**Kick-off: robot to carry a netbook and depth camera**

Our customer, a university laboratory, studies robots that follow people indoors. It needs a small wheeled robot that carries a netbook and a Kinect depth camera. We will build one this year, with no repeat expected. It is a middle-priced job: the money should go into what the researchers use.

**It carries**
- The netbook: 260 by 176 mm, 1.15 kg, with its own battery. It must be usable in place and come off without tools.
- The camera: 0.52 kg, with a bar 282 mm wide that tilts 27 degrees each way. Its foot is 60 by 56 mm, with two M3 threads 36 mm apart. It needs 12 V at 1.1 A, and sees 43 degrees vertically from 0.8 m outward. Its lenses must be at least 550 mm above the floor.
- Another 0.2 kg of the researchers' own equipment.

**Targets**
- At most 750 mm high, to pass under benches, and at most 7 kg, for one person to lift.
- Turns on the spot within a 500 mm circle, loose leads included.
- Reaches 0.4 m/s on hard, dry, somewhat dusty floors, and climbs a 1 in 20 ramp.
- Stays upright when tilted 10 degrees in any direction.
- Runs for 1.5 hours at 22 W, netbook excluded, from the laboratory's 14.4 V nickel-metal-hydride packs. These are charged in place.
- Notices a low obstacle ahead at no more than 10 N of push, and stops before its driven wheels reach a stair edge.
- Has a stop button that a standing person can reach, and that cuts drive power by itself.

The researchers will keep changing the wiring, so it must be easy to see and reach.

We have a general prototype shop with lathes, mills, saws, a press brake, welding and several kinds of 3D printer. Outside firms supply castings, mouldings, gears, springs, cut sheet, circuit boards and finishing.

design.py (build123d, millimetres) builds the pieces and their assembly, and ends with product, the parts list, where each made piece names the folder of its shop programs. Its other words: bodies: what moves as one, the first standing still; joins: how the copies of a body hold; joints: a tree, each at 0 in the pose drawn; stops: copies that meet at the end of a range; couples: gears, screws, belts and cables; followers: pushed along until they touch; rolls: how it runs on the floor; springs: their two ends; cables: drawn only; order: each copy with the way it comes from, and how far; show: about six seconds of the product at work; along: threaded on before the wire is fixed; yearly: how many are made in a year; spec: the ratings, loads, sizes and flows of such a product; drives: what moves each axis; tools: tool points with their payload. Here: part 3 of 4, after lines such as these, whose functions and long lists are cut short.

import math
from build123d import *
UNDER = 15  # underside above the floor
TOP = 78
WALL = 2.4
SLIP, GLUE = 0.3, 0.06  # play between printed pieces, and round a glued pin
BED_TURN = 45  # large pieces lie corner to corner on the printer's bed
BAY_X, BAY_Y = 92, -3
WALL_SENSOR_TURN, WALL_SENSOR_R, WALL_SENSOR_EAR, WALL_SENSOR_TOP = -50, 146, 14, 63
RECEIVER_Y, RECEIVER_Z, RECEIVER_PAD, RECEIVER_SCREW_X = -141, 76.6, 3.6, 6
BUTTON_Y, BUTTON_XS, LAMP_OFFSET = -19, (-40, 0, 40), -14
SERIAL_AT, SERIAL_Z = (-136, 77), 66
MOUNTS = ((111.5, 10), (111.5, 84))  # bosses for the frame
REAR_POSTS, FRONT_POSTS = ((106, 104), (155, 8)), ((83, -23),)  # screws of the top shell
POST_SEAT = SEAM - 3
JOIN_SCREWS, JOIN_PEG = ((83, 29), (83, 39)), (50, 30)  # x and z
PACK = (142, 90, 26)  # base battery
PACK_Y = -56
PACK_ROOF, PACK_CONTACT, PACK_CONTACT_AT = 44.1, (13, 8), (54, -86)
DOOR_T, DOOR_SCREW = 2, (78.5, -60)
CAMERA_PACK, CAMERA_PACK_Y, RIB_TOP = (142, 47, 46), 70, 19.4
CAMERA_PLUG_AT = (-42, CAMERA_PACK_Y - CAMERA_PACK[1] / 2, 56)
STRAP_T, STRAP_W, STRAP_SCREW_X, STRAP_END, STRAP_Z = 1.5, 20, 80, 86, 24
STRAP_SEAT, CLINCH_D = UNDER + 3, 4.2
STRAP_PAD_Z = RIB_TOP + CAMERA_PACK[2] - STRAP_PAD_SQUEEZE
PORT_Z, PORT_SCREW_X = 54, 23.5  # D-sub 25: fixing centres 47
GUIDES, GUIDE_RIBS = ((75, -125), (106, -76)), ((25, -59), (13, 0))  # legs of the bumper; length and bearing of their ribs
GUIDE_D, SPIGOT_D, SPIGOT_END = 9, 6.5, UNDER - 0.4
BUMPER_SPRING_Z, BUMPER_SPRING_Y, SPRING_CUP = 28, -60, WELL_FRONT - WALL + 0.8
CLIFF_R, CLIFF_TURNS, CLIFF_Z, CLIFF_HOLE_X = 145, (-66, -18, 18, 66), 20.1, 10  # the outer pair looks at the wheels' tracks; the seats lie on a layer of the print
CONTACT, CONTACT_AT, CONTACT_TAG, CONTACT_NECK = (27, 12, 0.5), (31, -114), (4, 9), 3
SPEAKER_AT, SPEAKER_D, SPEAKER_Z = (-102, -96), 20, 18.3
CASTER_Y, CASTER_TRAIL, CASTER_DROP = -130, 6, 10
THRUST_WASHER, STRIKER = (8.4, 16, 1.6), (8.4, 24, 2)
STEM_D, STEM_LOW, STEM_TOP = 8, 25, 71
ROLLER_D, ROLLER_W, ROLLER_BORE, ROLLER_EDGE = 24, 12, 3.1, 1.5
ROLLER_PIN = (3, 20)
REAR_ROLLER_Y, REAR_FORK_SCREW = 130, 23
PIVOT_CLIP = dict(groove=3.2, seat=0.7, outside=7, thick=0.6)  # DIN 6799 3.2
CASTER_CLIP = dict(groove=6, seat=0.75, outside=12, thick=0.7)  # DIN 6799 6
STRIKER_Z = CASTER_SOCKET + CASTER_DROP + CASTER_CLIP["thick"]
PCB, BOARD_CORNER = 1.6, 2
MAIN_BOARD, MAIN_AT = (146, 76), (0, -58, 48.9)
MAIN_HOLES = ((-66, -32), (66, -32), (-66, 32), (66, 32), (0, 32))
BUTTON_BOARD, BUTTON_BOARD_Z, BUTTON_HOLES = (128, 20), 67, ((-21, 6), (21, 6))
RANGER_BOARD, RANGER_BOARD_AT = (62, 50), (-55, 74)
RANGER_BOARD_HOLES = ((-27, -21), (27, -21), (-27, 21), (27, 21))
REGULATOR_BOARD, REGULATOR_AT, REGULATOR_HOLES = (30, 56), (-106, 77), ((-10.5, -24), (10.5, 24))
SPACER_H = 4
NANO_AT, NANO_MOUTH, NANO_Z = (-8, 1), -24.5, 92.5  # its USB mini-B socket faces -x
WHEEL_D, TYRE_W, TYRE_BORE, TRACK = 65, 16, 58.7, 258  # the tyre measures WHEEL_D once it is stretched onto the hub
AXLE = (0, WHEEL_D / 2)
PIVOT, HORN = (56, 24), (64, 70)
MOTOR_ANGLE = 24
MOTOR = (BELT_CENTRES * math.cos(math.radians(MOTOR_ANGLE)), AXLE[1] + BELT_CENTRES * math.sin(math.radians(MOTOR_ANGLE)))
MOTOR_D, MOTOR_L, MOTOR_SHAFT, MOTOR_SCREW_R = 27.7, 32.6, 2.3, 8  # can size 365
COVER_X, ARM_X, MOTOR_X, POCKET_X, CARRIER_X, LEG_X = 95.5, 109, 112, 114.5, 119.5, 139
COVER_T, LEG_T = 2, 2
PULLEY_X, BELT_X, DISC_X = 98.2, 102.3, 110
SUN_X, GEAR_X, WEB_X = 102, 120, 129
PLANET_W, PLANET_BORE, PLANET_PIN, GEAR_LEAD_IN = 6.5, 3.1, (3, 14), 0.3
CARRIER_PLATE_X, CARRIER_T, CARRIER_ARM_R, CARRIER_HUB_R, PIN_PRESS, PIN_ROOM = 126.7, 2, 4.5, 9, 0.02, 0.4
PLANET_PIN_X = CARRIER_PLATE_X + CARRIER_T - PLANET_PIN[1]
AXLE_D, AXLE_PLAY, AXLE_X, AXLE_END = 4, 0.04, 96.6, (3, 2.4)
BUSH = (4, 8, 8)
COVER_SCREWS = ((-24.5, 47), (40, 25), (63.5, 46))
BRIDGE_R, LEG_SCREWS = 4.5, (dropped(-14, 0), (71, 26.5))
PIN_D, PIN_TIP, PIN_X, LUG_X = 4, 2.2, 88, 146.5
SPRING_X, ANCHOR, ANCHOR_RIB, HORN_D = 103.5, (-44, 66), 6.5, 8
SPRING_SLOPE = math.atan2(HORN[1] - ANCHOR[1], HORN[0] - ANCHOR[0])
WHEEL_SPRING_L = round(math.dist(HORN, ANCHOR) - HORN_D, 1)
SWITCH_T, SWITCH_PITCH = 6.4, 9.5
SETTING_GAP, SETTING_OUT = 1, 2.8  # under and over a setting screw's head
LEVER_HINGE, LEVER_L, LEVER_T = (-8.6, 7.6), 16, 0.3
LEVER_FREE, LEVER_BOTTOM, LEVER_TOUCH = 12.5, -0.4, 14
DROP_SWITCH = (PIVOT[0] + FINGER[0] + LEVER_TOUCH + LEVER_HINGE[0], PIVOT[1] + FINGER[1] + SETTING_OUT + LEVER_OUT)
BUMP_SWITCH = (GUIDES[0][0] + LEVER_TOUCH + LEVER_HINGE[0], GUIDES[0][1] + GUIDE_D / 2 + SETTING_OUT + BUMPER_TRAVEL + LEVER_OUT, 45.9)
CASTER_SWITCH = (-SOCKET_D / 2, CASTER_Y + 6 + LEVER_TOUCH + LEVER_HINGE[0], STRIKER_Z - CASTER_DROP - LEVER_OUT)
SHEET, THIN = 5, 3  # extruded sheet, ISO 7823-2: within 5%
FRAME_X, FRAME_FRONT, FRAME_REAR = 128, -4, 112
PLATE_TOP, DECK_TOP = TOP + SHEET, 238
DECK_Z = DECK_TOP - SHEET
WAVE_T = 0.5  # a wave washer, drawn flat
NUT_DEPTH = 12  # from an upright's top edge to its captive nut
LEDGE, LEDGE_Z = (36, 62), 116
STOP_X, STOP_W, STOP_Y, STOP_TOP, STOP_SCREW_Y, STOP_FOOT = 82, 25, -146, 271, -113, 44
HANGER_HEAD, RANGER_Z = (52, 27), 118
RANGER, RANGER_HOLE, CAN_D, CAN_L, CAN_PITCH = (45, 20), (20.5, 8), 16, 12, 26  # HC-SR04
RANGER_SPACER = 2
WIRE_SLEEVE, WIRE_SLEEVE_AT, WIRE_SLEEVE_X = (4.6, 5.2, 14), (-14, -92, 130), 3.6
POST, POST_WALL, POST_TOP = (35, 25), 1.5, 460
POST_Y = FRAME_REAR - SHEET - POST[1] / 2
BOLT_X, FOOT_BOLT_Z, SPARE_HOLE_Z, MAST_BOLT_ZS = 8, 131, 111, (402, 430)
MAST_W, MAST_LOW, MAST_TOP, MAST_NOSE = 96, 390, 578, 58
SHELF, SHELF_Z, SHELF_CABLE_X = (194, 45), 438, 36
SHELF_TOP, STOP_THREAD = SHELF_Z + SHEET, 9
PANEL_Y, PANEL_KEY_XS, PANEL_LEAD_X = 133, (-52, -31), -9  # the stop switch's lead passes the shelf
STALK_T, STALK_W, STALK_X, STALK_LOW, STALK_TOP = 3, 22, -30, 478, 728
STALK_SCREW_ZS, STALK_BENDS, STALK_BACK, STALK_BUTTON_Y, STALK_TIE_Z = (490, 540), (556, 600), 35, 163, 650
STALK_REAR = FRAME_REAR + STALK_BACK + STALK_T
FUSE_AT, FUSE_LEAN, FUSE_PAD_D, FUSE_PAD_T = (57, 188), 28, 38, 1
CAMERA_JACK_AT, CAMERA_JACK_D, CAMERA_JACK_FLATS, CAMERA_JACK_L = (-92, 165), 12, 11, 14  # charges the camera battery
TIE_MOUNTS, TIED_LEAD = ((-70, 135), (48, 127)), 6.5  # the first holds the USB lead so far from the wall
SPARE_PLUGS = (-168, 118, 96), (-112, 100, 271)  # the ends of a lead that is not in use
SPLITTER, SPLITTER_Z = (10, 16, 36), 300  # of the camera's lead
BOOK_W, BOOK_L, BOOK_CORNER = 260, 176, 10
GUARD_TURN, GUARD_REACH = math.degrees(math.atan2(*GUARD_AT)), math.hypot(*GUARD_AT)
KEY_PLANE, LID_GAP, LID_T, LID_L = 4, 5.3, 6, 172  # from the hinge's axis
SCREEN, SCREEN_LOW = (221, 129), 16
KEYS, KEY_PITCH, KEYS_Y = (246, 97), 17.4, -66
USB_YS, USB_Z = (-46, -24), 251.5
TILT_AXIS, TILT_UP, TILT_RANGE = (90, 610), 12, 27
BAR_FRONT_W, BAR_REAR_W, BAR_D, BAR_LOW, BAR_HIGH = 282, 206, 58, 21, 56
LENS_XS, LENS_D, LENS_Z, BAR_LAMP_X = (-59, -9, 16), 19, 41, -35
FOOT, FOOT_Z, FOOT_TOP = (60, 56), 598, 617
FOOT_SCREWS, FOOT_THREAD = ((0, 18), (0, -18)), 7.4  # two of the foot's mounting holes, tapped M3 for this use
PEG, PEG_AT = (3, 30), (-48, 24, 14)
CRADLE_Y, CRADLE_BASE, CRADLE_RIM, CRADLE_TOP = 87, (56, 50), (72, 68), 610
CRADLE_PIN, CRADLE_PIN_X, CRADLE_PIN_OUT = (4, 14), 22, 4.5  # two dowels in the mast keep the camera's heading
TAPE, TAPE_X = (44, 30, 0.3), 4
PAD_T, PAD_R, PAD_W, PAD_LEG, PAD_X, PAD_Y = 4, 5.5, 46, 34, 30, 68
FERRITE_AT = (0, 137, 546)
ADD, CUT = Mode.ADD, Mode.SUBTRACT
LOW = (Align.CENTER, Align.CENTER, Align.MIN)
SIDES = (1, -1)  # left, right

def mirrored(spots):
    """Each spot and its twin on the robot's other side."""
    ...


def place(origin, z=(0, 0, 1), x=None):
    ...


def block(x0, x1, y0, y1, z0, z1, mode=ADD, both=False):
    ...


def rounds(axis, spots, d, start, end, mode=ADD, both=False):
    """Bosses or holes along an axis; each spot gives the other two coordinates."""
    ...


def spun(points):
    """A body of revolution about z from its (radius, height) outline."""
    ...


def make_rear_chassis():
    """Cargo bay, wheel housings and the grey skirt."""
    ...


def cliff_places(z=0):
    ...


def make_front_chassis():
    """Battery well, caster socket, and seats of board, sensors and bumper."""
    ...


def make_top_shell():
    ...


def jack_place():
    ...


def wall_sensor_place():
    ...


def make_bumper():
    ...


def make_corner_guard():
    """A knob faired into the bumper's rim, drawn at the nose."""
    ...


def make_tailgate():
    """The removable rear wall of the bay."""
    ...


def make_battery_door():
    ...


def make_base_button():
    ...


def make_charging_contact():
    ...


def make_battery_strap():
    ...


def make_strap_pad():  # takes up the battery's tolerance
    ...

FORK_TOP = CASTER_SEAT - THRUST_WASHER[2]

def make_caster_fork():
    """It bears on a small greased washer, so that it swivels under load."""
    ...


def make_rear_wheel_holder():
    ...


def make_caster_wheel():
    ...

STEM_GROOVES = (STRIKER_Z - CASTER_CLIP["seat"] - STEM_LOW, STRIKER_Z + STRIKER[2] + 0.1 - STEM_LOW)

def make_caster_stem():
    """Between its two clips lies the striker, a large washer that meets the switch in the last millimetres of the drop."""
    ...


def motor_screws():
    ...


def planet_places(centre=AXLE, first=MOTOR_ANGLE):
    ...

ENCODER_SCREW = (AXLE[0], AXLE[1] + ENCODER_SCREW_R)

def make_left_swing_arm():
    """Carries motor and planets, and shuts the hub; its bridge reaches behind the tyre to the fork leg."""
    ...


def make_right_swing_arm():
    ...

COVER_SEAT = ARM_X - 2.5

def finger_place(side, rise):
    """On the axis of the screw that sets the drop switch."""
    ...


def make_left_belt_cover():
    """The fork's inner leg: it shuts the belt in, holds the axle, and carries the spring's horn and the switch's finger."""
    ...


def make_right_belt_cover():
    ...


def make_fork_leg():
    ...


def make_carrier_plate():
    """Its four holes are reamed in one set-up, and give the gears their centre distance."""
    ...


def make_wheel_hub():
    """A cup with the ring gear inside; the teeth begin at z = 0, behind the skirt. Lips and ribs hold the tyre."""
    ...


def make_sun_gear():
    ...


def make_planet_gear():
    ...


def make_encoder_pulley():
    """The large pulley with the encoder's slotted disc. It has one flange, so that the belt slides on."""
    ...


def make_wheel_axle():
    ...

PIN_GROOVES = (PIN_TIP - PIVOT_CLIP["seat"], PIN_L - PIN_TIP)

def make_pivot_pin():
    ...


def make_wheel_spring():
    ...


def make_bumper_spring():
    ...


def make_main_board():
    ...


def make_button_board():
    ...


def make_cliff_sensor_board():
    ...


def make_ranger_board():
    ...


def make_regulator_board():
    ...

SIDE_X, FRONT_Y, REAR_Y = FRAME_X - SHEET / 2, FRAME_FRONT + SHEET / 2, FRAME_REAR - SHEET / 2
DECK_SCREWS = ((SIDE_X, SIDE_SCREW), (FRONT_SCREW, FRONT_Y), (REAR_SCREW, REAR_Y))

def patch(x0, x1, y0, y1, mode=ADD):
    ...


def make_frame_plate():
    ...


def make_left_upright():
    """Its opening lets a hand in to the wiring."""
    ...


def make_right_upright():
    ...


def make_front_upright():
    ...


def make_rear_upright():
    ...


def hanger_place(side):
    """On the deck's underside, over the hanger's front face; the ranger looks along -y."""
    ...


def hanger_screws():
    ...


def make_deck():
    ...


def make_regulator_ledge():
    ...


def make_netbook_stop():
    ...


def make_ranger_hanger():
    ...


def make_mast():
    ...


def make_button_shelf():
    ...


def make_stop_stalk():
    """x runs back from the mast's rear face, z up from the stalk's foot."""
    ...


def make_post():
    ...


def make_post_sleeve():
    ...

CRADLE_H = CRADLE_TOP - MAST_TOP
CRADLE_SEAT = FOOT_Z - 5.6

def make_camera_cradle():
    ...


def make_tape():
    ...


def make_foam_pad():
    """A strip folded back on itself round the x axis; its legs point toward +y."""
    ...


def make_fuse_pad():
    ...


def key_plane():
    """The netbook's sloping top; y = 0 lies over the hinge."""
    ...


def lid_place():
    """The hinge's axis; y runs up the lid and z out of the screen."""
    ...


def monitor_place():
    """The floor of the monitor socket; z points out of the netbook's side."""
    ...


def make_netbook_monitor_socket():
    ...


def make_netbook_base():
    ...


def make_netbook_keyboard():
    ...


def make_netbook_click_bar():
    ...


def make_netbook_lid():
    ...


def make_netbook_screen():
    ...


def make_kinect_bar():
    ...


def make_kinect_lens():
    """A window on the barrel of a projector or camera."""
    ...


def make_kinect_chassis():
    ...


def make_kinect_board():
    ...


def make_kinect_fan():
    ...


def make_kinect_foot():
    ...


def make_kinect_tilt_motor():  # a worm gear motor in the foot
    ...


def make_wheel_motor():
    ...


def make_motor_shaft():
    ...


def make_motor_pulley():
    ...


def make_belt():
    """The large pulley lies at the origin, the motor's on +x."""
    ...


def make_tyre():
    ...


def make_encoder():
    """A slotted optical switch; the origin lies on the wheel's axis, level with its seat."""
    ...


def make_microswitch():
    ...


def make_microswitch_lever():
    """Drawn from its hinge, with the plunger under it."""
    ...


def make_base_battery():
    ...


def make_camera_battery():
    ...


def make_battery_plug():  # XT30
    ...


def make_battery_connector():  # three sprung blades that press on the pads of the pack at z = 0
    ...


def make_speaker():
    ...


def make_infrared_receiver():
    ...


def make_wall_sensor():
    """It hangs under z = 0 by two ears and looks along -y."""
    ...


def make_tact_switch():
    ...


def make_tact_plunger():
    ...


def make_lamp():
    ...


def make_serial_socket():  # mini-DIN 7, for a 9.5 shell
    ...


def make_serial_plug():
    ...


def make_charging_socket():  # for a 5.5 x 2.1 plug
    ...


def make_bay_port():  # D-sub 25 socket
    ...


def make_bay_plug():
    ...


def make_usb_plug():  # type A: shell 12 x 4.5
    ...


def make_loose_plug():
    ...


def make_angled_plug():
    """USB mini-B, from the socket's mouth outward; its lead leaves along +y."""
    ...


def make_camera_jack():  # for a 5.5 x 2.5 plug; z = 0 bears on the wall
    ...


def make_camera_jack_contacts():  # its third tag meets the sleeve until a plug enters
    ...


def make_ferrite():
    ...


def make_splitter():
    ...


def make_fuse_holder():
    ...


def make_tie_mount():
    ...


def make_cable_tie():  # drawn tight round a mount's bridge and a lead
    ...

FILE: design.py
def make_ranger():
    """The board of an HC-SR04; it looks along +z."""
    with BuildPart() as board:
        Box(*RANGER, PCB, align=LOW)
        with Locations((0, 0, 0)):
            with GridLocations(2 * RANGER_HOLE[0], 2 * RANGER_HOLE[1], 2, 2):
                Cylinder(1.1, PCB, align=LOW, mode=CUT)
        with Locations((-12, 0, 0), (0, -2, 0), (12, 0, 0)):
            Box(8, 4, 1.5, align=(Align.CENTER, Align.CENTER, Align.MAX))
        with Locations((0, 4, PCB)):  # crystal
            Box(8, 4, 3.4, align=LOW)
    return board.part


def make_ranger_can():
    with BuildPart() as can:
        spun([(0, 0), (CAN_D / 2, 0), (CAN_D / 2, CAN_L), (CAN_D / 2 - 1.6, CAN_L), (CAN_D / 2 - 1.6, CAN_L - 1.5), (0, CAN_L - 1.5)])
    return can.part


def make_ranger_mesh():
    with BuildPart() as mesh:
        Cylinder(CAN_D / 2 - 1.6, 0.6, align=LOW)
    return mesh.part


def make_jumper_plug():
    with BuildPart() as plug:
        block(-5.1, 5.1, RANGER[1] / 2 - 2.5, RANGER[1] / 2 + 20, 0, 2.6)
    return plug.part


def make_panel_key():
    with BuildPart() as key:
        Box(12, 12, 4, align=LOW)
        Cylinder(2, 7, align=LOW)
        with Locations((2, 0, -14), (-2, 0, -14)):
            Cylinder(1, 14, align=LOW)
    return key.part


def make_key_cap():
    with BuildPart() as cap:
        Cylinder(7.5, 4.5, align=LOW)
        fillet(cap.edges().group_by(Axis.Z)[-1], 1.5)
    return cap.part


def make_stop_switch():
    """z = 0 bears on the underside of the stalk's top."""
    with BuildPart() as switch:
        spun([(0, -17), (6.5, -17), (7, -16), (7, 0), (3.5, 0), (3.5, STOP_THREAD), (0, STOP_THREAD)])
        block(2.8, 3.3, -1.4, 1.4, -23, -17, both=True)
    return switch.part


def make_stop_cap():
    with BuildPart() as cap:
        Cylinder(4.8, 8, align=LOW)
        fillet(cap.edges().group_by(Axis.Z)[-1], 1)
    return cap.part


# ================================================================ bought: fasteners
HEADS = {2: (4, 1.6), 2.2: (4.2, 1.8), 2.5: (5, 2.1), 2.9: (5.5, 2.4), 3: (5.6, 2.4), 4: (8, 3.1), 6: (12, 4.6)}


def make_screw(d, length):
    """Pan head with a cross recess; 2.2 and 2.9 are thread-forming."""
    across, high = HEADS[d]
    point = (0.3, 0.8 * d) if d in (2.2, 2.9) else (0.38 * d, 0.12 * d)
    with BuildPart() as screw:
        spun([(0, -length), (point[0], -length), (d / 2, point[1] - length), (d / 2, 0), (across / 2, 0), (across / 2, 0.5 * high), (0.3 * across, high), (0, high)])
        with Locations((0, 0, high)):
            for turn in (0, 90):
                Box(0.5 * across, 0.12 * across, high, rotation=(0, 0, turn), mode=CUT)
    return screw.part


def make_nut(d, flats, high):
    with BuildPart() as nut:
        with BuildSketch():
            RegularPolygon(flats / 2, 6, major_radius=False)
            Circle(d / 2, mode=CUT)
        extrude(amount=high)
    return nut.part


def make_cap_screw(d, length, across):
    with BuildPart() as screw:
        spun([(0, -length), (0.38 * d, -length), (d / 2, 0.12 * d - length), (d / 2, 0), (across / 2, 0), (across / 2, 0.9 * d), (across / 2 - 0.1 * d, d), (0, d)])
        with BuildSketch(Plane.XY.offset(d)):
            RegularPolygon(1.25, 6, major_radius=False)
        extrude(amount=-0.55 * d, mode=CUT)
    return screw.part


def make_lock_nut(d, flats, high, overall):
    with BuildPart() as nut:
        add(make_nut(d, flats, high))
        spun([(d / 2, high), (0.475 * flats, high), (0.4 * flats, overall), (d / 2, overall)])
    return nut.part


def make_clinch_nut():
    with BuildPart() as nut:
        spun([(1.5, -0.9), (CLINCH_D / 2, -0.9), (CLINCH_D / 2, 0), (3.15, 0), (3.15, 1.5), (1.5, 1.5)])
    return nut.part


def make_ring(bore, outside, high, low=0):
    """A washer, spacer, bush or insert."""
    with BuildPart() as ring:
        rounds("z", [(0, 0)], outside, low, low + high)
        rounds("z", [(0, 0)], bore, low, low + high, CUT)
    return ring.part


def make_dowel(d, length):
    with BuildPart() as dowel:
        Cylinder(d / 2, length, align=LOW)
        chamfer(dowel.edges().filter_by(GeomType.CIRCLE), d / 10)
    return dowel.part


def make_e_clip(size):
    """Open toward +x."""
    mouth = 0.42 * size["groove"]
    with BuildPart() as clip:
        with BuildSketch():
            Circle(size["outside"] / 2)
            Circle(size["groove"] / 2, mode=CUT)
            patch(0, size["outside"], -mouth, mouth, CUT)
        extrude(amount=size["thick"])
    return clip.part


# ================================================================ places
UP, DOWN, LEFT, RIGHT, FORE, AFT = (0, 0, 1), (0, 0, -1), (1, 0, 0), (-1, 0, 0), (0, -1, 0), (0, 1, 0)


def axial(side, x, spot, turn=MOTOR_ANGLE, way=1):
    """On an axis across the robot, x from the middle plane; z points outward, or inward if way is -1."""
    return place((side * x, *spot), (side * way, 0, 0), (0, math.cos(math.radians(turn)), math.sin(math.radians(turn))))


def spring_ends(side):
    lean = Vector(0, math.cos(SPRING_SLOPE), math.sin(SPRING_SLOPE))
    middle = Vector(side * SPRING_X, (HORN[0] + ANCHOR[0]) / 2, (HORN[1] + ANCHOR[1]) / 2)
    return middle - lean * WHEEL_SPRING_L / 2, middle + lean * WHEEL_SPRING_L / 2


def lever_place(switch):
    return switch * Location((*LEVER_HINGE, SWITCH_T / 2), (0, 0, LEVER_FREE))


def switch_screws(switch, flipped):
    return [switch * place((way * SWITCH_PITCH / 2, 0, 0 if flipped else SWITCH_T), DOWN if flipped else UP) for way in SIDES]


def ranger_place(side):
    return hanger_place(side) * place((0, -RANGER_SPACER, RANGER_Z - DECK_Z), FORE, LEFT)


# name, place, and whether it lies on its other face
SWITCHES = [
    ("left drop", place((COVER_X - SLIP, *DROP_SWITCH), LEFT, FORE), False),
    ("right drop", place((SLIP - COVER_X - SWITCH_T, *DROP_SWITCH), LEFT, FORE), True),
    ("left bump", place(BUMP_SWITCH, UP, RIGHT), False),
    ("right bump", place((-BUMP_SWITCH[0], BUMP_SWITCH[1], BUMP_SWITCH[2] + SWITCH_T), DOWN, LEFT), True),
    ("caster drop", place(CASTER_SWITCH, RIGHT, FORE), False),
]
ROLLER_YS = (CASTER_Y + CASTER_TRAIL, REAR_ROLLER_Y)
BAR = Location((0, *TILT_AXIS), (-TILT_UP, 0, 0))
RANGER_SCREWS = [ranger_place(side) * Pos(way * RANGER_HOLE[0], way * RANGER_HOLE[1], 0) for side in SIDES for way in SIDES]
RANGER_CANS = [ranger_place(side) * Pos(way * CAN_PITCH / 2, 0, PCB) for side in SIDES for way in SIDES]
RANGER_BOARD_SPOTS = [(RANGER_BOARD_AT[0] + x, RANGER_BOARD_AT[1] + y) for x, y in RANGER_BOARD_HOLES]
REGULATOR_SPOTS = [(REGULATOR_AT[0] + x, REGULATOR_AT[1] + y) for x, y in REGULATOR_HOLES]
STOP_SPOTS = mirrored([(STOP_X, STOP_SCREW_Y)])
SETTING_SCREWS = [finger_place(side, SETTING_GAP) for side in SIDES] + [place((x, y + GUIDE_D / 2 + SETTING_GAP, BUMP_SWITCH[2] + SWITCH_T / 2), AFT) for x, y in mirrored(GUIDES[:1])]
BOLT_SPOTS = mirrored([(BOLT_X, FOOT_BOLT_Z)]) + mirrored([(BOLT_X, z) for z in MAST_BOLT_ZS])
REGULATOR_Z = LEDGE_Z + THIN + SPACER_H
FUSE = place((-FRAME_X - FUSE_PAD_T, *FUSE_AT), RIGHT, (0, -math.sin(math.radians(FUSE_LEAN)), math.cos(math.radians(FUSE_LEAN))))
SPARE_PLUG = place(SPARE_PLUGS[1], (4, 0, 1), AFT)
CAMERA_JACK = place((CAMERA_JACK_AT[0], FRAME_REAR, CAMERA_JACK_AT[1]), AFT, LEFT)
NANO_PLUG = Pos(RANGER_BOARD_AT[0] + NANO_AT[0] + NANO_MOUTH, RANGER_BOARD_AT[1] + NANO_AT[1], NANO_Z)
SPLITTER_AT = (POST[0] / 2 + SPLITTER[0] / 2, POST_Y)
TIE_SPOTS = [place((x, FRAME_REAR - SHEET, z), FORE, LEFT) for x, z in TIE_MOUNTS] + [place((STALK_X, STALK_REAR, STALK_TIE_Z), AFT, LEFT)]
CRADLE_LEAN = math.degrees(math.atan2((CRADLE_RIM[1] - CRADLE_BASE[1]) / 2, CRADLE_H))

if __name__ == "__main__":
    off_the_bed = Rot(0, 0, -BED_TURN)
    motor, shaft, motor_pulley, belt, pulley, encoder = make_wheel_motor(), make_motor_shaft(), make_motor_pulley(), make_belt(), make_encoder_pulley(), make_encoder()
    sun, planet, hub, tyre, axle, leg = make_sun_gear(), make_planet_gear(), make_wheel_hub(), make_tyre(), make_wheel_axle(), make_fork_leg()
    pivot_pin, wheel_spring, bumper_spring, roller, clip = make_pivot_pin(), make_wheel_spring(), make_bumper_spring(), make_caster_wheel(), make_e_clip(PIVOT_CLIP)
    carrier_plate, caster_clip, cradle_pin, wire_sleeve = make_carrier_plate(), make_e_clip(CASTER_CLIP), make_dowel(*CRADLE_PIN), make_ring(*WIRE_SLEEVE)
    switch, lever, contact, cliff_board = make_microswitch(), make_microswitch_lever(), make_charging_contact(), make_cliff_sensor_board()
    button, tact_switch, lamp = make_base_button(), make_tact_switch(), make_lamp()
    front_upright, stop, hanger = make_front_upright(), make_netbook_stop(), make_ranger_hanger()
    ranger, can, mesh, jumper_plug = make_ranger(), make_ranger_can(), make_ranger_mesh(), make_jumper_plug()
    lens, kinect_board, pad, usb_plug, tie_mount = make_kinect_lens(), make_kinect_board(), make_foam_pad(), make_usb_plug(), make_tie_mount()
    panel_key, key_cap, corner_guard = make_panel_key(), make_key_cap(), make_corner_guard()
    planet_pin, roller_pin, bush = make_dowel(*PLANET_PIN), make_dowel(*ROLLER_PIN), make_ring(*BUSH)
    long_screw, short_screw = make_screw(2.9, 9.5), make_screw(2.9, 8)
    tiny_screw, cover_screw, switch_screw = make_screw(2.2, 6.5), make_screw(2.2, 9.5), make_screw(2.2, 13)
    m2x8, m2x12, m25x6 = make_screw(2, 8), make_screw(2, 12), make_screw(2.5, 6)
    m3x10, m3x12, m3x14, m3x16, m3_cap_screw = make_screw(3, 10), make_screw(3, 12), make_screw(3, 14), make_screw(3, 16), make_cap_screw(3, 10, 5.5)
    m4x16, m4x25, m4x35, m4_nut, clinch_nut = make_screw(4, 16), make_screw(4, 25), make_screw(4, 35), make_nut(4, 7, 3.2), make_clinch_nut()
    m2_lock_nut, m3_lock_nut, m4_lock_nut = make_lock_nut(2, 4, 1.6, 2.2), make_lock_nut(3, 5.5, 2.4, 4), make_lock_nut(4, 7, 3.2, 5)
    m3_washer, m4_washer, wide_washer = make_ring(3.2, 7, 0.5), make_ring(4.3, 9, 0.8), make_ring(4.3, 12, 1)
    m3_wave_washer, m4_wave_washer = make_ring(3.2, 7, WAVE_T), make_ring(4.3, 9, WAVE_T)
    sleeve, plunger, cable_tie = make_post_sleeve(), make_tact_plunger(), make_cable_tie()
    m2_spacer, m3_spacer, m3_insert = make_ring(2.2, 4, RANGER_SPACER), make_ring(3.2, 6, SPACER_H), make_ring(3, 4, 5, -5)

    assembly = Compound(children=[
        # the base's body
        off_the_bed * make_rear_chassis(),  # Rear chassis-1
        off_the_bed * make_front_chassis(),  # Front chassis-1
        off_the_bed * make_top_shell(),  # Top shell-1
        off_the_bed * make_bumper(),  # Bumper-1
        *[Rot(0, 0, side * GUARD_TURN) * corner_guard for side in SIDES],  # Corner guard
        make_tailgate(),  # Tailgate-1
        *[place((x, BAY_Y, z), AFT) * long_screw for x, z in mirrored(JOIN_SCREWS)],  # Chassis screw
        *[place((x, y, POST_SEAT), DOWN) * long_screw for x, y in mirrored(REAR_POSTS + FRONT_POSTS)],  # Shell screw
        *[Pos(x, y, TOP) * m3_insert for x, y in mirrored(MOUNTS)],  # Mount insert
        *[Pos(x, y, SPIGOT_END - 1) * wide_washer for x, y in mirrored(GUIDES)],  # Bumper washer
        *[place((x, y, SPIGOT_END - 1), DOWN) * long_screw for x, y in mirrored(GUIDES)],  # Bumper screw
        *[place((side * GUIDES[1][0], BUMPER_SPRING_Y, BUMPER_SPRING_Z), AFT) * bumper_spring for side in SIDES],  # Bumper spring
        # wheel modules
        make_left_swing_arm(),  # Left swing arm-1
        make_right_swing_arm(),  # Right swing arm-1
        make_left_belt_cover(),  # Left belt cover-1
        make_right_belt_cover(),  # Right belt cover-1
        *[place((x, 0, 0), LEFT, AFT) * leg for x in (LEG_X, -LEG_X - LEG_T)],  # Fork leg
        *[axial(side, MOTOR_X, MOTOR, way=-1) * motor for side in SIDES],  # Wheel motor
        *[axial(side, MOTOR_X, MOTOR, way=-1) * shaft for side in SIDES],  # Wheel motor shaft
        *[axial(side, PULLEY_X, MOTOR) * motor_pulley for side in SIDES],  # Motor pulley
        *[axial(side, BELT_X, AXLE) * belt for side in SIDES],  # Drive belt
        *[axial(side, PULLEY_X, AXLE) * pulley for side in SIDES],  # Encoder pulley
        *[axial(side, POCKET_X, AXLE, 90) * encoder for side in SIDES],  # Wheel encoder
        *[axial(side, SUN_X, AXLE) * sun for side in SIDES],  # Sun gear
        *[axial(side, GEAR_X, spot, MOTOR_ANGLE + 120 * k) * planet for side in SIDES for k, spot in enumerate(planet_places())],  # Planet gear
        *[axial(side, PLANET_PIN_X, spot) * planet_pin for side in SIDES for spot in planet_places()],  # Planet pin
        *[axial(side, CARRIER_PLATE_X, AXLE) * carrier_plate for side in SIDES],  # Carrier plate
        *[axial(side, GEAR_X, AXLE) * hub for side in SIDES],  # Wheel hub
        *[axial(side, WEB_X, AXLE) * bush for side in SIDES],  # Wheel bush
        *[axial(side, (TRACK - TYRE_W) / 2, AXLE, 5) * tyre for side in SIDES],  # Tyre
        *[axial(side, AXLE_X, AXLE) * axle for side in SIDES],  # Wheel axle
        *[axial(side, ARM_X, spot, way=-1) * m25x6 for side in SIDES for spot in motor_screws()],  # Motor screw
        *[axial(side, POCKET_X - 2, ENCODER_SCREW, way=-1) * tiny_screw for side in SIDES],  # Encoder screw
        *[axial(side, COVER_SEAT, spot, way=-1) * cover_screw for side in SIDES for spot in COVER_SCREWS],  # Cover screw
        *[axial(side, LEG_X + LEG_T, spot) * long_screw for side in SIDES for spot in LEG_SCREWS],  # Leg screw
        *[axial(side, PIN_X - SLIP - PIN_TIP, PIVOT) * pivot_pin for side in SIDES],  # Pivot pin
        *[axial(side, PIN_X - SLIP - PIN_TIP + z + 0.05, PIVOT, -90) * clip for side in SIDES for z in PIN_GROOVES],  # Pivot clip
        *[place(a, b - a) * wheel_spring for a, b in map(spring_ends, SIDES)],  # Wheel spring
        # caster and rear wheel
        Pos(0, CASTER_Y, 0) * make_caster_fork(),  # Caster fork-1
        Pos(0, CASTER_Y, STEM_LOW) * make_caster_stem(),  # Caster stem-1
        Pos(0, CASTER_Y, FORK_TOP) * make_ring(*THRUST_WASHER),  # Caster washer-1
        *[place((0, CASTER_Y, STEM_LOW + z + 0.05), UP, AFT) * caster_clip for z in STEM_GROOVES],  # Caster clip
        Pos(0, CASTER_Y, STRIKER_Z) * make_ring(*STRIKER),  # Caster striker-1
        Pos(0, REAR_ROLLER_Y, 0) * make_rear_wheel_holder(),  # Rear wheel holder-1
        *[place((0, REAR_ROLLER_Y + way * REAR_FORK_SCREW, UNDER - WALL), DOWN) * long_screw for way in SIDES],  # Holder screw
        *[place((-ROLLER_W / 2, y, ROLLER_D / 2), LEFT) * roller for y in ROLLER_YS],  # Caster wheel
        *[place((-ROLLER_PIN[1] / 2, y, ROLLER_D / 2), LEFT) * roller_pin for y in ROLLER_YS],  # Caster wheel pin
        # the base's electrics
        Pos(0, PACK_Y, UNDER) * make_base_battery(),  # Base battery-1
        Pos(*PACK_CONTACT_AT, UNDER + PACK[2]) * make_battery_connector(),  # Battery connector-1
        Pos(0, PACK_Y, UNDER - DOOR_T) * make_battery_door(),  # Battery door-1
        *[place((x, y, UNDER - DOOR_T), DOWN) * long_screw for x, y in mirrored([DOOR_SCREW])],  # Door screw
        Pos(MAIN_AT) * make_main_board(),  # Main board-1
        *[Pos(MAIN_AT) * Pos(x, y, PCB) * short_screw for x, y in MAIN_HOLES],  # Main board screw
        *[spot * cliff_board for spot in cliff_places(CLIFF_Z)],  # Cliff sensor board
        *[spot * Pos(side * CLIFF_HOLE_X, 0, PCB) * tiny_screw for spot in cliff_places(CLIFF_Z) for side in SIDES],  # Cliff sensor screw
        *[spot * switch for _, spot, _ in SWITCHES],  # Microswitch
        *[lever_place(spot) * lever for _, spot, _ in SWITCHES],  # Microswitch lever
        *[seat * switch_screw for _, spot, flipped in SWITCHES for seat in switch_screws(spot, flipped)],  # Switch screw
        *[spot * tiny_screw for spot in SETTING_SCREWS],  # Setting screw
        *[place((side * CONTACT_AT[0], CONTACT_AT[1], UNDER - CONTACT[2]), UP, (side, 0, 0)) * contact for side in SIDES],  # Charging contact
        Pos(*SPEAKER_AT, SPEAKER_Z) * make_speaker(),  # Speaker-1
        Pos(0, BUTTON_Y, BUTTON_BOARD_Z) * make_button_board(),  # Button board-1
        *[place((x, BUTTON_Y + y, BUTTON_BOARD_Z), DOWN) * tiny_screw for x, y in BUTTON_HOLES],  # Button board screw
        *[Pos(x, BUTTON_Y, BUTTON_BOARD_Z + PCB) * tact_switch for x in BUTTON_XS],  # Tact switch
        *[Pos(x, BUTTON_Y, BUTTON_BOARD_Z + PCB) * plunger for x in BUTTON_XS],  # Tact switch plunger
        *[Pos(x + LAMP_OFFSET, BUTTON_Y, BUTTON_BOARD_Z + PCB) * lamp for x in BUTTON_XS],  # Lamp
        *[Pos(x, BUTTON_Y, BUTTON_BOARD_Z + PCB + 5) * button for x in BUTTON_XS],  # Base button
        Pos(0, RECEIVER_Y, RECEIVER_Z) * make_infrared_receiver(),  # Infrared receiver-1
        *[place((side * RECEIVER_SCREW_X, RECEIVER_Y, RECEIVER_Z - RECEIVER_PAD), DOWN) * m2x8 for side in SIDES],  # Receiver screw
        wall_sensor_place() * make_wall_sensor(),  # Wall sensor-1
        *[wall_sensor_place() * place((side * WALL_SENSOR_EAR, 0, -2), DOWN) * tiny_screw for side in SIDES],  # Wall sensor screw
        Pos(*SERIAL_AT, SERIAL_Z) * make_serial_socket(),  # Serial socket-1
        Pos(*SERIAL_AT, SERIAL_Z + 1) * make_serial_plug(),  # Serial plug-1
        jack_place() * make_charging_socket(),  # Charging socket-1
        jack_place() * Pos(0, 0, -7) * make_nut(8, 13, 4),  # Charging socket nut-1
        place((0, BAY_Y + 4, PORT_Z), AFT, LEFT) * make_bay_port(),  # Bay port-1
        place((0, BAY_Y + 4, PORT_Z), AFT, LEFT) * make_bay_plug(),  # Bay plug-1
        *[place((side * PORT_SCREW_X, BAY_Y + 5, PORT_Z), AFT) * short_screw for side in SIDES],  # Port screw
        Pos(0, CAMERA_PACK_Y, RIB_TOP) * make_camera_battery(),  # Camera battery-1
        Pos(CAMERA_PLUG_AT) * make_battery_plug(),  # Battery plug-1
        Pos(0, CAMERA_PACK_Y, STRAP_Z) * make_battery_strap(),  # Battery strap-1
        Pos(0, CAMERA_PACK_Y, STRAP_PAD_Z) * make_strap_pad(),  # Strap pad-1
        *[Pos(side * STRAP_SCREW_X, CAMERA_PACK_Y, STRAP_Z + STRAP_T) * clinch_nut for side in SIDES],  # Strap nut
        *[Pos(side * STRAP_SCREW_X, CAMERA_PACK_Y, STRAP_SEAT - WAVE_T) * m3_wave_washer for side in SIDES],  # Strap wave washer
        *[place((side * STRAP_SCREW_X, CAMERA_PACK_Y, STRAP_SEAT - WAVE_T), DOWN) * m3x10 for side in SIDES],  # Strap screw

        # frame
        Pos(0, 0, TOP) * make_frame_plate(),  # Frame plate-1
        *[Pos(x, y, PLATE_TOP) * m3_washer for x, y in mirrored(MOUNTS)],  # Frame washer
        *[Pos(x, y, PLATE_TOP + 0.5) * m3_wave_washer for x, y in mirrored(MOUNTS)],  # Frame wave washer
        *[Pos(x, y, PLATE_TOP + 0.5 + WAVE_T) * m3_cap_screw for x, y in mirrored(MOUNTS)],  # Frame screw
        place((FRAME_X - SHEET, 0, PLATE_TOP), LEFT, AFT) * make_left_upright(),  # Left upright-1
        place((-FRAME_X, 0, PLATE_TOP), LEFT, AFT) * make_right_upright(),  # Right upright-1
        *[place((0, FRONT_Y + side * SHEET / 2, PLATE_TOP), (0, -side, 0), (side, 0, 0)) * front_upright for side in SIDES],  # Front upright
        place((0, FRAME_REAR, PLATE_TOP), FORE, LEFT) * make_rear_upright(),  # Rear upright-1
        Pos(0, 0, DECK_Z) * make_deck(),  # Deck-1
        *[Pos(x, y, DECK_TOP) * m4x25 for x, y in mirrored(DECK_SCREWS)],  # Deck screw
        *[place((x, y, DECK_Z - NUT_DEPTH), DOWN, LEFT if abs(x) == SIDE_X else AFT) * m4_lock_nut for x, y in mirrored(DECK_SCREWS)],  # Deck nut
        *[Pos(side * STOP_X, STOP_Y, DECK_Z - THIN) * stop for side in SIDES],  # Netbook stop
        *[hanger_place(side) * Rot(0, 180, 0) * hanger for side in SIDES],  # Ranger hanger
        *[Pos(x, y, DECK_TOP) * m3x14 for x, y in STOP_SPOTS],  # Stop screw
        *[Pos(x, y, DECK_TOP) * m3x16 for x, y in hanger_screws()],  # Hanger screw
        *[place((x, y, DECK_Z - t), DOWN) * m3_lock_nut for spots, t in ((STOP_SPOTS, THIN), (hanger_screws(), SHEET)) for x, y in spots],  # Bracket nut
        Pos(0, POST_Y, PLATE_TOP) * make_post(),  # Post-1
        Location((0, FRAME_REAR, MAST_TOP), (180, 0, 0)) * make_mast(),  # Mast-1
        *[place((x, POST_Y - POST[1] / 2, z), FORE) * m4x35 for x, z in BOLT_SPOTS],  # Post bolt
        *[place((x, POST_Y + POST[1] / 2, z), FORE) * sleeve for x, z in BOLT_SPOTS],  # Post sleeve
        *[place((x, FRAME_REAR, z), AFT) * m4_washer for x, z in BOLT_SPOTS],  # Post washer
        *[place((x, FRAME_REAR + 0.8, z), AFT) * m4_wave_washer for x, z in BOLT_SPOTS],  # Post wave washer
        *[place((x, FRAME_REAR + 0.8 + WAVE_T, z), AFT, LEFT) * m4_nut for x, z in BOLT_SPOTS],  # Post nut
        Pos(0, 0, SHELF_Z) * make_button_shelf(),  # Button shelf-1
        place((STALK_X, FRAME_REAR, STALK_LOW), UP, AFT) * make_stop_stalk(),  # Stop stalk-1
        *[place((STALK_X, FRAME_REAR - SHEET, z), FORE) * m4x16 for z in STALK_SCREW_ZS],  # Stalk screw
        *[place((STALK_X, FRAME_REAR + STALK_T, z), AFT, LEFT) * m4_lock_nut for z in STALK_SCREW_ZS],  # Stalk nut
        # the frame's electrics
        *[ranger_place(side) * ranger for side in SIDES],  # Ultrasonic ranger
        *[spot * can for spot in RANGER_CANS],  # Ranger can
        *[spot * Pos(0, 0, CAN_L - 1.5) * mesh for spot in RANGER_CANS],  # Ranger mesh
        *[ranger_place(side) * Pos(0, 0, PCB) * jumper_plug for side in SIDES],  # Ranger plug
        *[spot * Pos(0, 0, -RANGER_SPACER) * m2_spacer for spot in RANGER_SCREWS],  # Ranger spacer
        *[spot * Pos(0, 0, PCB) * m2x12 for spot in RANGER_SCREWS],  # Ranger screw
        *[spot * place((0, 0, -RANGER_SPACER - SHEET), DOWN) * m2_lock_nut for spot in RANGER_SCREWS],  # Ranger nut
        *[Pos(WIRE_SLEEVE_AT) * Pos(side * WIRE_SLEEVE_X, 0, 0) * wire_sleeve for side in SIDES],  # Wire sleeve
        Pos(*RANGER_BOARD_AT, PLATE_TOP + SPACER_H) * make_ranger_board(),  # Ranger board-1
        NANO_PLUG * make_angled_plug(),  # Angled mini plug-1
        Pos(0, 0, LEDGE_Z) * make_regulator_ledge(),  # Regulator ledge-1
        Pos(*REGULATOR_AT, REGULATOR_Z) * make_regulator_board(),  # Regulator board-1
        *[Pos(x, y, z) * m3_spacer for spots, z in ((RANGER_BOARD_SPOTS, PLATE_TOP), (REGULATOR_SPOTS, LEDGE_Z + THIN)) for x, y in spots],  # Board spacer
        *[place((x, y, TOP), DOWN) * m3x16 for x, y in RANGER_BOARD_SPOTS],  # Board screw
        *[Pos(x, y, PLATE_TOP + SPACER_H + PCB) * m3_lock_nut for x, y in RANGER_BOARD_SPOTS],  # Board nut
        *[Pos(x, y, REGULATOR_Z + PCB) * m3x14 for x, y in REGULATOR_SPOTS],  # Regulator screw
        *[place((x, y, LEDGE_Z), DOWN) * m3_lock_nut for x, y in REGULATOR_SPOTS],  # Regulator nut
        FUSE * Pos(0, 0, -FUSE_PAD_T) * make_fuse_pad(),  # Fuse pad-1
        FUSE * make_fuse_holder(),  # Fuse holder-1
        CAMERA_JACK * make_camera_jack(),  # Camera charging socket-1
        CAMERA_JACK * make_camera_jack_contacts(),  # Camera charging socket contacts-1
        CAMERA_JACK * place((0, 0, -SHEET), DOWN) * make_nut(CAMERA_JACK_D, 14, 4.3),  # Camera charging socket nut-1
        *[spot * tie_mount for spot in TIE_SPOTS],  # Cable tie mount
        *[spot * cable_tie for spot in (TIE_SPOTS[0], TIE_SPOTS[2])],  # Cable tie
        *[Pos(x, PANEL_Y, SHELF_TOP) * panel_key for x in PANEL_KEY_XS],  # Panel key
        Pos(PANEL_KEY_XS[0], PANEL_Y, SHELF_TOP + 7) * key_cap,  # Blue key cap-1
        Pos(PANEL_KEY_XS[1], PANEL_Y, SHELF_TOP + 7) * key_cap,  # Yellow key cap-1
        Pos(STALK_X, STALK_BUTTON_Y, STALK_TOP) * make_stop_switch(),  # Stop switch-1
        Pos(STALK_X, STALK_BUTTON_Y, STALK_TOP + STALK_T) * make_nut(7, 10, 2),  # Stop switch nut-1
        Pos(STALK_X, STALK_BUTTON_Y, STALK_TOP + STOP_THREAD) * make_stop_cap(),  # Stop button-1
        # netbook
        make_netbook_base(),  # Netbook base-1
        key_plane() * Pos(0, KEYS_Y, -1) * make_netbook_keyboard(),  # Netbook keyboard-1
        key_plane() * Pos(0, -161, 0) * make_netbook_click_bar(),  # Netbook click bar-1
        monitor_place() * make_netbook_monitor_socket(),  # Netbook monitor socket-1
        lid_place() * make_netbook_lid(),  # Netbook lid-1
        lid_place() * Pos(0, SCREEN_LOW + SCREEN[1] / 2, -LID_GAP - 2) * make_netbook_screen(),  # Netbook screen-1
        *[place((BOOK_W / 2, y, USB_Z), LEFT, AFT) * usb_plug for y in USB_YS],  # USB plug
        Pos(SPARE_PLUGS[0]) * make_loose_plug(),  # Spare mini plug-1
        SPARE_PLUG * usb_plug,  # Spare USB plug-1
        # Kinect
        Pos(0, CRADLE_Y, MAST_TOP) * make_camera_cradle(),  # Camera cradle-1
        place((0, CRADLE_Y, MAST_TOP), DOWN) * make_ring(6, 7, 8, -8),  # Cradle insert-1
        Pos(0, CRADLE_Y, MAST_TOP - SHEET - 1.6) * make_ring(6.4, 12, 1.6),  # Cradle washer-1
        Pos(0, CRADLE_Y, MAST_TOP - SHEET - 1.6 - WAVE_T) * make_ring(6.4, 12, WAVE_T),  # Cradle wave washer-1
        Pos(0, CRADLE_Y, MAST_TOP) * place(PEG_AT, LEFT) * make_dowel(*PEG),  # Cradle peg-1
        *[Pos(side * CRADLE_PIN_X, CRADLE_Y, MAST_TOP - CRADLE_PIN_OUT) * cradle_pin for side in SIDES],  # Cradle pin
        place((0, CRADLE_Y, MAST_TOP - SHEET - 1.6 - WAVE_T), DOWN) * make_screw(6, 16),  # Cradle screw-1
        *[place((x, CRADLE_Y + y, CRADLE_SEAT), DOWN) * m3x12 for x, y in FOOT_SCREWS],  # Foot screw
        Location((TAPE_X, CRADLE_Y - CRADLE_BASE[1] / 2, MAST_TOP), (90 + CRADLE_LEAN, 0, 0)) * Pos(0, TAPE[1] / 2 + 3, 0) * make_tape(),  # Tape-1
        Pos(0, CRADLE_Y, FOOT_Z) * make_kinect_foot(),  # Kinect foot-1
        Pos(0, *TILT_AXIS) * make_kinect_tilt_motor(),  # Kinect tilt motor-1
        BAR * make_kinect_bar(),  # Kinect bar-1
        BAR * make_kinect_chassis(),  # Kinect chassis-1
        *[BAR * place((x, -BAR_D / 2, LENS_Z), FORE) * lens for x in LENS_XS],  # Kinect lens
        *[BAR * Pos(0, y, (BAR_LOW + BAR_HIGH) / 2) * kinect_board for y in (-2, 7, 16)],  # Kinect board
        BAR * place((85, 6, (BAR_LOW + BAR_HIGH) / 2), LEFT, AFT) * make_kinect_fan(),  # Kinect fan-1
        *[Pos(side * PAD_X, PAD_Y, FOOT_TOP + PAD_R + PAD_T) * pad for side in SIDES],  # Foam pad
        Pos(FERRITE_AT) * make_ferrite(),  # Ferrite-1
        Pos(*SPLITTER_AT, SPLITTER_Z) * make_splitter(),  # Lead splitter-1
    ])


# ================================================================ product
def made(name, material, finish, **more):
    return {name: {"folder": name.lower().replace(" ", "_"), "material": material, "finish": finish, **more}}


def bought(name, what, finish=None, material=None, grams=None, **more):
    facts = {"finish": finish, "material": material, "grams": grams, **more}
    return {name: {"bought": what, **{key: value for key, value in facts.items() if value is not None}}}


def standard(what, *names):
    return {name: {"bought": what} for name in names}


def tapped(d, pitch, spots, start, end):
    return [{"male": False, "d": d, "pitch": pitch, "from": [x, y, start], "to": [x, y, end]} for x, y in spots]


def copies(piece, first, last=None):
    """Copies 1 to first, or first to last."""
    return [f"{piece}-{k}" for k in (range(1, first + 1) if last is None else range(first, last + 1))]


def share(piece, count, n):
    """The count copies that belong to side n (1 is left, 2 right)."""
    return copies(piece, count * (n - 1) + 1, count * n)


def put(names, way=None, travel=40, **more):
    step = {"put": [names] if isinstance(names, str) else names, **more}
    return {**step, "from": list(way), "travel": travel} if way else step


def xyz(spot, x=0, y=0, z=0):
    return [round(v, 2) for v in (spot * Pos(x, y, z)).position]


def heading(spot, way):
    return tuple(round(v, 4) for v in (spot * Pos(way)).position - spot.position)


HANDS = [(1, 1, "left"), (2, -1, "right")]
CLEAR_SHEET, WHITE, GREY, BLACK = "clear", "#f2f2ee paint", "#b4b4b0 plastic", "black plastic"
NETBOOK = "netbook 10.1 inch with torque hinges, own 48 Wh battery"
KINECT = "Kinect depth camera 12 V 1.1 A with worm tilt gear motor and accelerometer encoder"
HC_SR04 = "ultrasonic ranger HC-SR04, 5 V, with jumper plug"
WHEEL_MOTOR = "brushed DC motor 365, 14.4 V, 5000 rpm, 0.0065 N m, stall 1.3 A, with suppression capacitors"
MICROSWITCH = "lever microswitch 20 x 10 x 6.4, 0.1 A, 0.16 N, gold contacts, solder tags"
USB_PLUG = "moulded USB type A plug on its lead, 2 A"
TACT_SWITCH = "tactile switch 6 x 6 x 5, 1.6 N, with its own return spring"
STOP_SWITCH = "latching stop push button M7, 3 A 30 V"
BARREL_SOCKET = "DC barrel socket, panel 5.5 x 2.5, M12, 24 V 5 A"
PANEL_KEY = "tactile switch 12 x 12 with round cap"

pieces = {
    **made("Rear chassis", "PETG", GREY), **made("Front chassis", "PETG", GREY),
    **made("Top shell", "PETG", WHITE), **made("Bumper", "PETG", WHITE), **made("Tailgate", "PETG", WHITE), **made("Corner guard", "PETG", WHITE),
    **made("Battery door", "PETG", GREY), **made("Base button", "resin", "#dcdcd8 plastic"),
    **made("Left swing arm", "PETG", BLACK), **made("Right swing arm", "PETG", BLACK),
    **made("Left belt cover", "PETG", BLACK), **made("Right belt cover", "PETG", BLACK),
    **made("Fork leg", "stainless steel 304", "stainless steel"), **made("Carrier plate", "stainless steel 304", "stainless steel"),
    **made("Encoder pulley", "resin", BLACK), **made("Wheel hub", "resin", "dark grey plastic"),
    **made("Sun gear", "brass C360", "brass"), **made("Planet gear", "acetal (POM)", "white plastic"),
    **made("Wheel axle", "stainless steel 303", "stainless steel"), **made("Pivot pin", "stainless steel 303", "stainless steel"),
    **made("Wheel spring", "spring steel", "steel"), **made("Bumper spring", "spring steel", "steel"),
    **made("Caster fork", "resin", BLACK), **made("Caster stem", "stainless steel 303", "stainless steel"),
    **made("Rear wheel holder", "resin", BLACK), **made("Caster wheel", "acetal (POM)", BLACK),
    **made("Charging contact", "nickel silver", "nickel"), **made("Battery strap", "aluminium 5052-H32", "black paint"),
    **made("Main board", "FR4", "green plastic"), **made("Button board", "FR4", "green plastic"), **made("Cliff sensor board", "FR4", "green plastic"),
    **made("Ranger board", "FR4", "green plastic"), **made("Regulator board", "FR4", "#1f6f8a plastic"),
    **made("Frame plate", "acrylic", CLEAR_SHEET), **made("Left upright", "acrylic", CLEAR_SHEET), **made("Right upright", "acrylic", CLEAR_SHEET), **made("Front upright", "acrylic", CLEAR_SHEET),
    **made("Rear upright", "acrylic", CLEAR_SHEET), **made("Deck", "acrylic", CLEAR_SHEET), **made("Regulator ledge", "acrylic", CLEAR_SHEET),
    **made("Netbook stop", "acrylic", CLEAR_SHEET), **made("Ranger hanger", "acrylic", CLEAR_SHEET),
    **made("Mast", "acrylic", CLEAR_SHEET), **made("Button shelf", "acrylic", CLEAR_SHEET),
    **made("Stop stalk", "aluminium 5052-H32", "aluminium"), **made("Post", "aluminium 6063-T6", "aluminium"), **made("Post sleeve", "aluminium 6061-T6", "aluminium"), **made("Camera cradle", "PETG", BLACK),
    **made("Tape", "PET", "#b09a2a plastic", flexible=True), **made("Foam pad", "foam", "white foam"), **made("Fuse pad", "felt", "#c9bf8c felt"),
    **made("Strap pad", "foam", "black foam"),
    **bought("Wheel motor", WHEEL_MOTOR, "zinc steel", "steel", 58, threads=tapped(2.5, 0.45, [(0, way * MOTOR_SCREW_R) for way in SIDES], 0, -4)),
    **bought("Wheel motor shaft", WHEEL_MOTOR, "steel", "steel", 1.5),
    **bought("Motor pulley", "timing pulley GT2, 16 teeth, 6 mm belt, press bore 2.3", "aluminium", "aluminium 6061", 1.6),
    **bought("Drive belt", "timing belt GT2, 2 mm pitch, 6 wide, endless, 188 long", "black rubber", "rubber", 1.4, flexible=True),
    **bought("Wheel encoder", "slotted optical encoder switch 5 V, gap 2.4", BLACK, "PC", 0.6),
    **bought("Wheel bush", "sintered bronze bush 4 x 8 x 8", "bronze", "sintered bronze", 2),
    **bought("Tyre", "robot cleaner spare tyre 65 x 16", "black rubber", "rubber", 8),
    **bought("Microswitch", MICROSWITCH, BLACK, "pbt", 1.6), **bought("Microswitch lever", MICROSWITCH, "stainless steel", "stainless steel 301", 0.15),
    **bought("Base battery", "NiMH battery pack 14.4 V 3 Ah with contact pads, thermistor and resettable fuse", "#3f9a48 plastic", "nickel cells in PVC", 700),
    **bought("Camera battery", "NiMH battery pack 14.4 V 3 Ah, two rows, with XT30 socket and resettable fuse", BLACK, "nickel cells in PVC", 700),
    **bought("Battery connector", "battery connector, 3 spring contacts, 5 A", BLACK, "PA6", 0.8), **bought("Battery plug", "XT30 plug, 15 A", "#e0b820 plastic", "PA6", 1),
    **bought("Speaker", "miniature speaker 20 mm, 32 ohm, 0.25 W", "zinc steel", "steel", 2.5),
    **bought("Tact switch", TACT_SWITCH, BLACK, "PA6", 0.25), **bought("Tact switch plunger", TACT_SWITCH, BLACK, "PA6", 0.03), **bought("Lamp", "LED 3 mm green 20 mA", "#6fae6a plastic", "epoxy", 0.15),
    **bought("Infrared receiver", "all-round infrared receiver 38 kHz, 5 V", "#d5dadb plastic", "PC", 3, threads=tapped(2, 0.4, mirrored([(RECEIVER_SCREW_X, 0)]), 0, 5.5)),
    **bought("Wall sensor", "infrared wall sensor module 5 V", BLACK, "ABS", 5),
    **bought("Serial socket", "mini-DIN 7 panel socket", BLACK, "pbt", 3), **bought("Serial plug", "mini-DIN 7 plug, moulded on its lead", BLACK, "PVC", 9),
    **bought("Bay port", "D-sub 25 socket, 5 A a pin", "nickel", "steel", 12), **bought("Bay plug", "D-sub 25 plug in a hood, 5 A a pin", BLACK, "ABS", 24),
    **bought("Ultrasonic ranger", HC_SR04, "#1c6482 plastic", "FR4", 4), **bought("Ranger can", HC_SR04, "aluminium", "aluminium", 2.2),
    **bought("Ranger mesh", HC_SR04, "#3a2e26 plastic", "steel", 0.1), **bought("Ranger plug", HC_SR04, BLACK, "PA6", 1),
    **bought("Ranger spacer", "round spacer M2 x 2, bore 2.2, outside 4, nylon", BLACK, "PA6", 0.02),
    **bought("Board spacer", "round spacer M3 x 4, bore 3.2, outside 6, nylon", "white plastic", "PA6", 0.1),
    **bought("Wire sleeve", "heat-shrink sleeve 6 x 14", "#1f5fae plastic", "PVC", 0.1),
    **bought("Caster striker", "large or penny washer ISO7093 M8, 24 x 2, zinc steel", "zinc steel", "mild steel", 6.2),
    **bought("Camera charging socket", BARREL_SOCKET, BLACK, "PA6", 2, threads=[{"male": True, "d": CAMERA_JACK_D, "pitch": 1, "from": [0, 0, -CAMERA_JACK_L], "to": [0, 0, 0]}]),
    **bought("Camera charging socket contacts", BARREL_SOCKET, "nickel", "brass", 0.55),
    **bought("Camera charging socket nut", "panel nut M12 x 1", "nickel", "brass", 2.1, threads=tapped(CAMERA_JACK_D, 1, [(0, 0)], 0, 4.3)),
    **bought("Bumper washer", "large washer ISO 7093 M4, 12 x 1", "zinc steel", "steel", 0.8),
    **bought("Fuse holder", "in-line fuse holder with 2 A fuse", BLACK, "PA6", 6), **bought("Cable tie mount", "self-adhesive cable tie mount 20 x 20", "#35303a plastic", "ABS", 1),
    **bought("Cable tie", "cable tie 100 x 2.5", BLACK, "PA6", 0.2, flexible=True),
    **bought("Panel key", PANEL_KEY, BLACK, "PA6", 1.2), **bought("Blue key cap", PANEL_KEY, "#2a6fe0 plastic", "ABS", 0.5), **bought("Yellow key cap", PANEL_KEY, "#f0d860 plastic", "ABS", 0.5),
    **bought("Stop switch", STOP_SWITCH, "nickel", "brass", 6, threads=[{"male": True, "d": 7, "pitch": 0.75, "from": [0, 0, 0], "to": [0, 0, STOP_THREAD]}]),
    **bought("Stop switch nut", "panel nut M7 x 0.75", "nickel", "brass", 0.8, threads=tapped(7, 0.75, [(0, 0)], 0, 2)), **bought("Stop button", STOP_SWITCH, "#d8382e plastic", "ABS", 0.5),
    **bought("Netbook base", NETBOOK, "#1a1b1e plastic", "PC-ABS", 740), **bought("Netbook keyboard", NETBOOK, "#26282b plastic", "ABS", 75), **bought("Netbook click bar", NETBOOK, "#8d9096 plastic", "ABS", 2),
    **bought("Netbook lid", NETBOOK, "#0e0f11 plastic", "PC-ABS", 170), **bought("Netbook screen", NETBOOK, "#2f5f9e plastic", "PET", 165),
    **bought("Netbook monitor socket", NETBOOK, "nickel", "steel", 1.4), **bought("Angled mini plug", "moulded right-angle USB mini-B plug on its lead", BLACK, "PVC", 3),
    **bought("USB plug", USB_PLUG, BLACK, "PVC", 6), **bought("Spare USB plug", USB_PLUG, "#b9a398 plastic", "PVC", 6),
    **bought("Spare mini plug", "moulded USB mini-B plug on its lead", "#c08f6a plastic", "PVC", 4), **bought("Lead splitter", "moulded Y splitter on the camera's lead, USB and 12 V", BLACK, "PVC", 8),
    **bought("Kinect foot", KINECT, "#17171a plastic", "ABS", 105, threads=tapped(3, 0.5, FOOT_SCREWS, 0, FOOT_THREAD)), **bought("Kinect tilt motor", KINECT, "zinc steel", "steel", 30),
    **bought("Kinect bar", KINECT, "#121214 plastic", "ABS", 165), **bought("Kinect chassis", KINECT, "zinc steel", "steel", 75), **bought("Kinect lens", KINECT, "#4a4048 plastic", "PC", 18),
    **bought("Kinect board", KINECT, "green plastic", "FR4", 28), **bought("Kinect fan", KINECT, BLACK, "pbt", 7),
    **bought("Ferrite", "moulded ferrite sleeve on the camera's lead", BLACK, "ferrite", 11),
    **standard("JACK 5.5x2.1", "Charging socket"), **standard("ISO4035 M8x1", "Charging socket nut"),
    **standard("TAPPING 2.9x9.5", "Chassis screw", "Shell screw", "Bumper screw", "Leg screw", "Holder screw", "Door screw"),
    **standard("TAPPING 2.9x8", "Main board screw", "Port screw"),
    **standard("TAPPING 2.2x6.5", "Encoder screw", "Cliff sensor screw", "Button board screw", "Wall sensor screw", "Setting screw"),
    **standard("TAPPING 2.2x9.5", "Cover screw"), **standard("TAPPING 2.2x13", "Switch screw"),
    **standard("ISO7045 M2x8", "Receiver screw"), **bought("Ranger screw", "ISO7045 M2x12", "blackened steel"), **standard("ISO7045 M2.5x6", "Motor screw"),
    **standard("ISO7045 M3x10", "Strap screw"), **standard("ISO7045 M3x12", "Foot screw"), **standard("ISO7045 M3x14", "Stop screw", "Regulator screw"),
    **standard("ISO7045 M3x16", "Hanger screw", "Board screw"), **standard("ISO4762 M3x10", "Frame screw"),  # an L-key reaches these under the ledge
    **standard("ISO7045 M4x16", "Stalk screw"), **standard("ISO7045 M4x25", "Deck screw"), **standard("ISO7045 M4x35", "Post bolt"), **standard("ISO7045 M6x16", "Cradle screw"),
    **bought("Ranger nut", "ISO10511 M2", "blackened steel"), **standard("ISO10511 M3", "Bracket nut", "Board nut", "Regulator nut"), **standard("ISO10511 M4", "Deck nut", "Stalk nut"),
    **standard("ISO4032 M4", "Post nut"), **standard("CLINCH M3", "Strap nut"),
    **standard("ISO7089 M3", "Frame washer"), **standard("ISO7089 M4", "Post washer"), **standard("ISO7089 M8", "Caster washer"), **standard("ISO7089 M6", "Cradle washer"),
    **standard("DIN137 M3", "Frame wave washer", "Strap wave washer"), **standard("DIN137 M4", "Post wave washer"), **standard("DIN137 M6", "Cradle wave washer"),
    **standard("INSERT M3x5", "Mount insert"), **standard("INSERT M6x8", "Cradle insert"), **standard("DIN6799 3.2", "Pivot clip"), **standard("DIN6799 6", "Caster clip"),
    **standard("ISO2338 3x14", "Planet pin"), **standard("ISO2338 4x14", "Cradle pin"), **standard("ISO2338 3x20", "Caster wheel pin"), **bought("Cradle peg", "ISO2338 3x30", "blackened steel"),
}

KINECT_HEAD = ["Kinect bar-1", "Kinect chassis-1", "Kinect fan-1", *copies("Kinect lens", 3), *copies("Kinect board", 3)]
NETBOOK_LID = ["Netbook lid-1", "Netbook screen-1"]
bodies = {
    "base": ["Rear chassis-1"],
    "bumper": ["Bumper-1", *copies("Corner guard", 2), "Infrared receiver-1", "Wall sensor-1", *copies("Receiver screw", 2), *copies("Wall sensor screw", 2), *copies("Bumper washer", 4), *copies("Bumper screw", 4), *copies("Setting screw", 3, 4)],
    "tailgate": ["Tailgate-1"],
    "caster": ["Caster fork-1", "Caster stem-1", "Caster washer-1", *copies("Caster clip", 2), "Caster striker-1", "Caster wheel pin-1"],
    "caster wheel": ["Caster wheel-1"],
    "rear wheel": ["Caster wheel-2"],
    "lid": NETBOOK_LID,
    "camera": KINECT_HEAD,
    "left pad": ["Foam pad-1"],
    "right pad": ["Foam pad-2"],
}
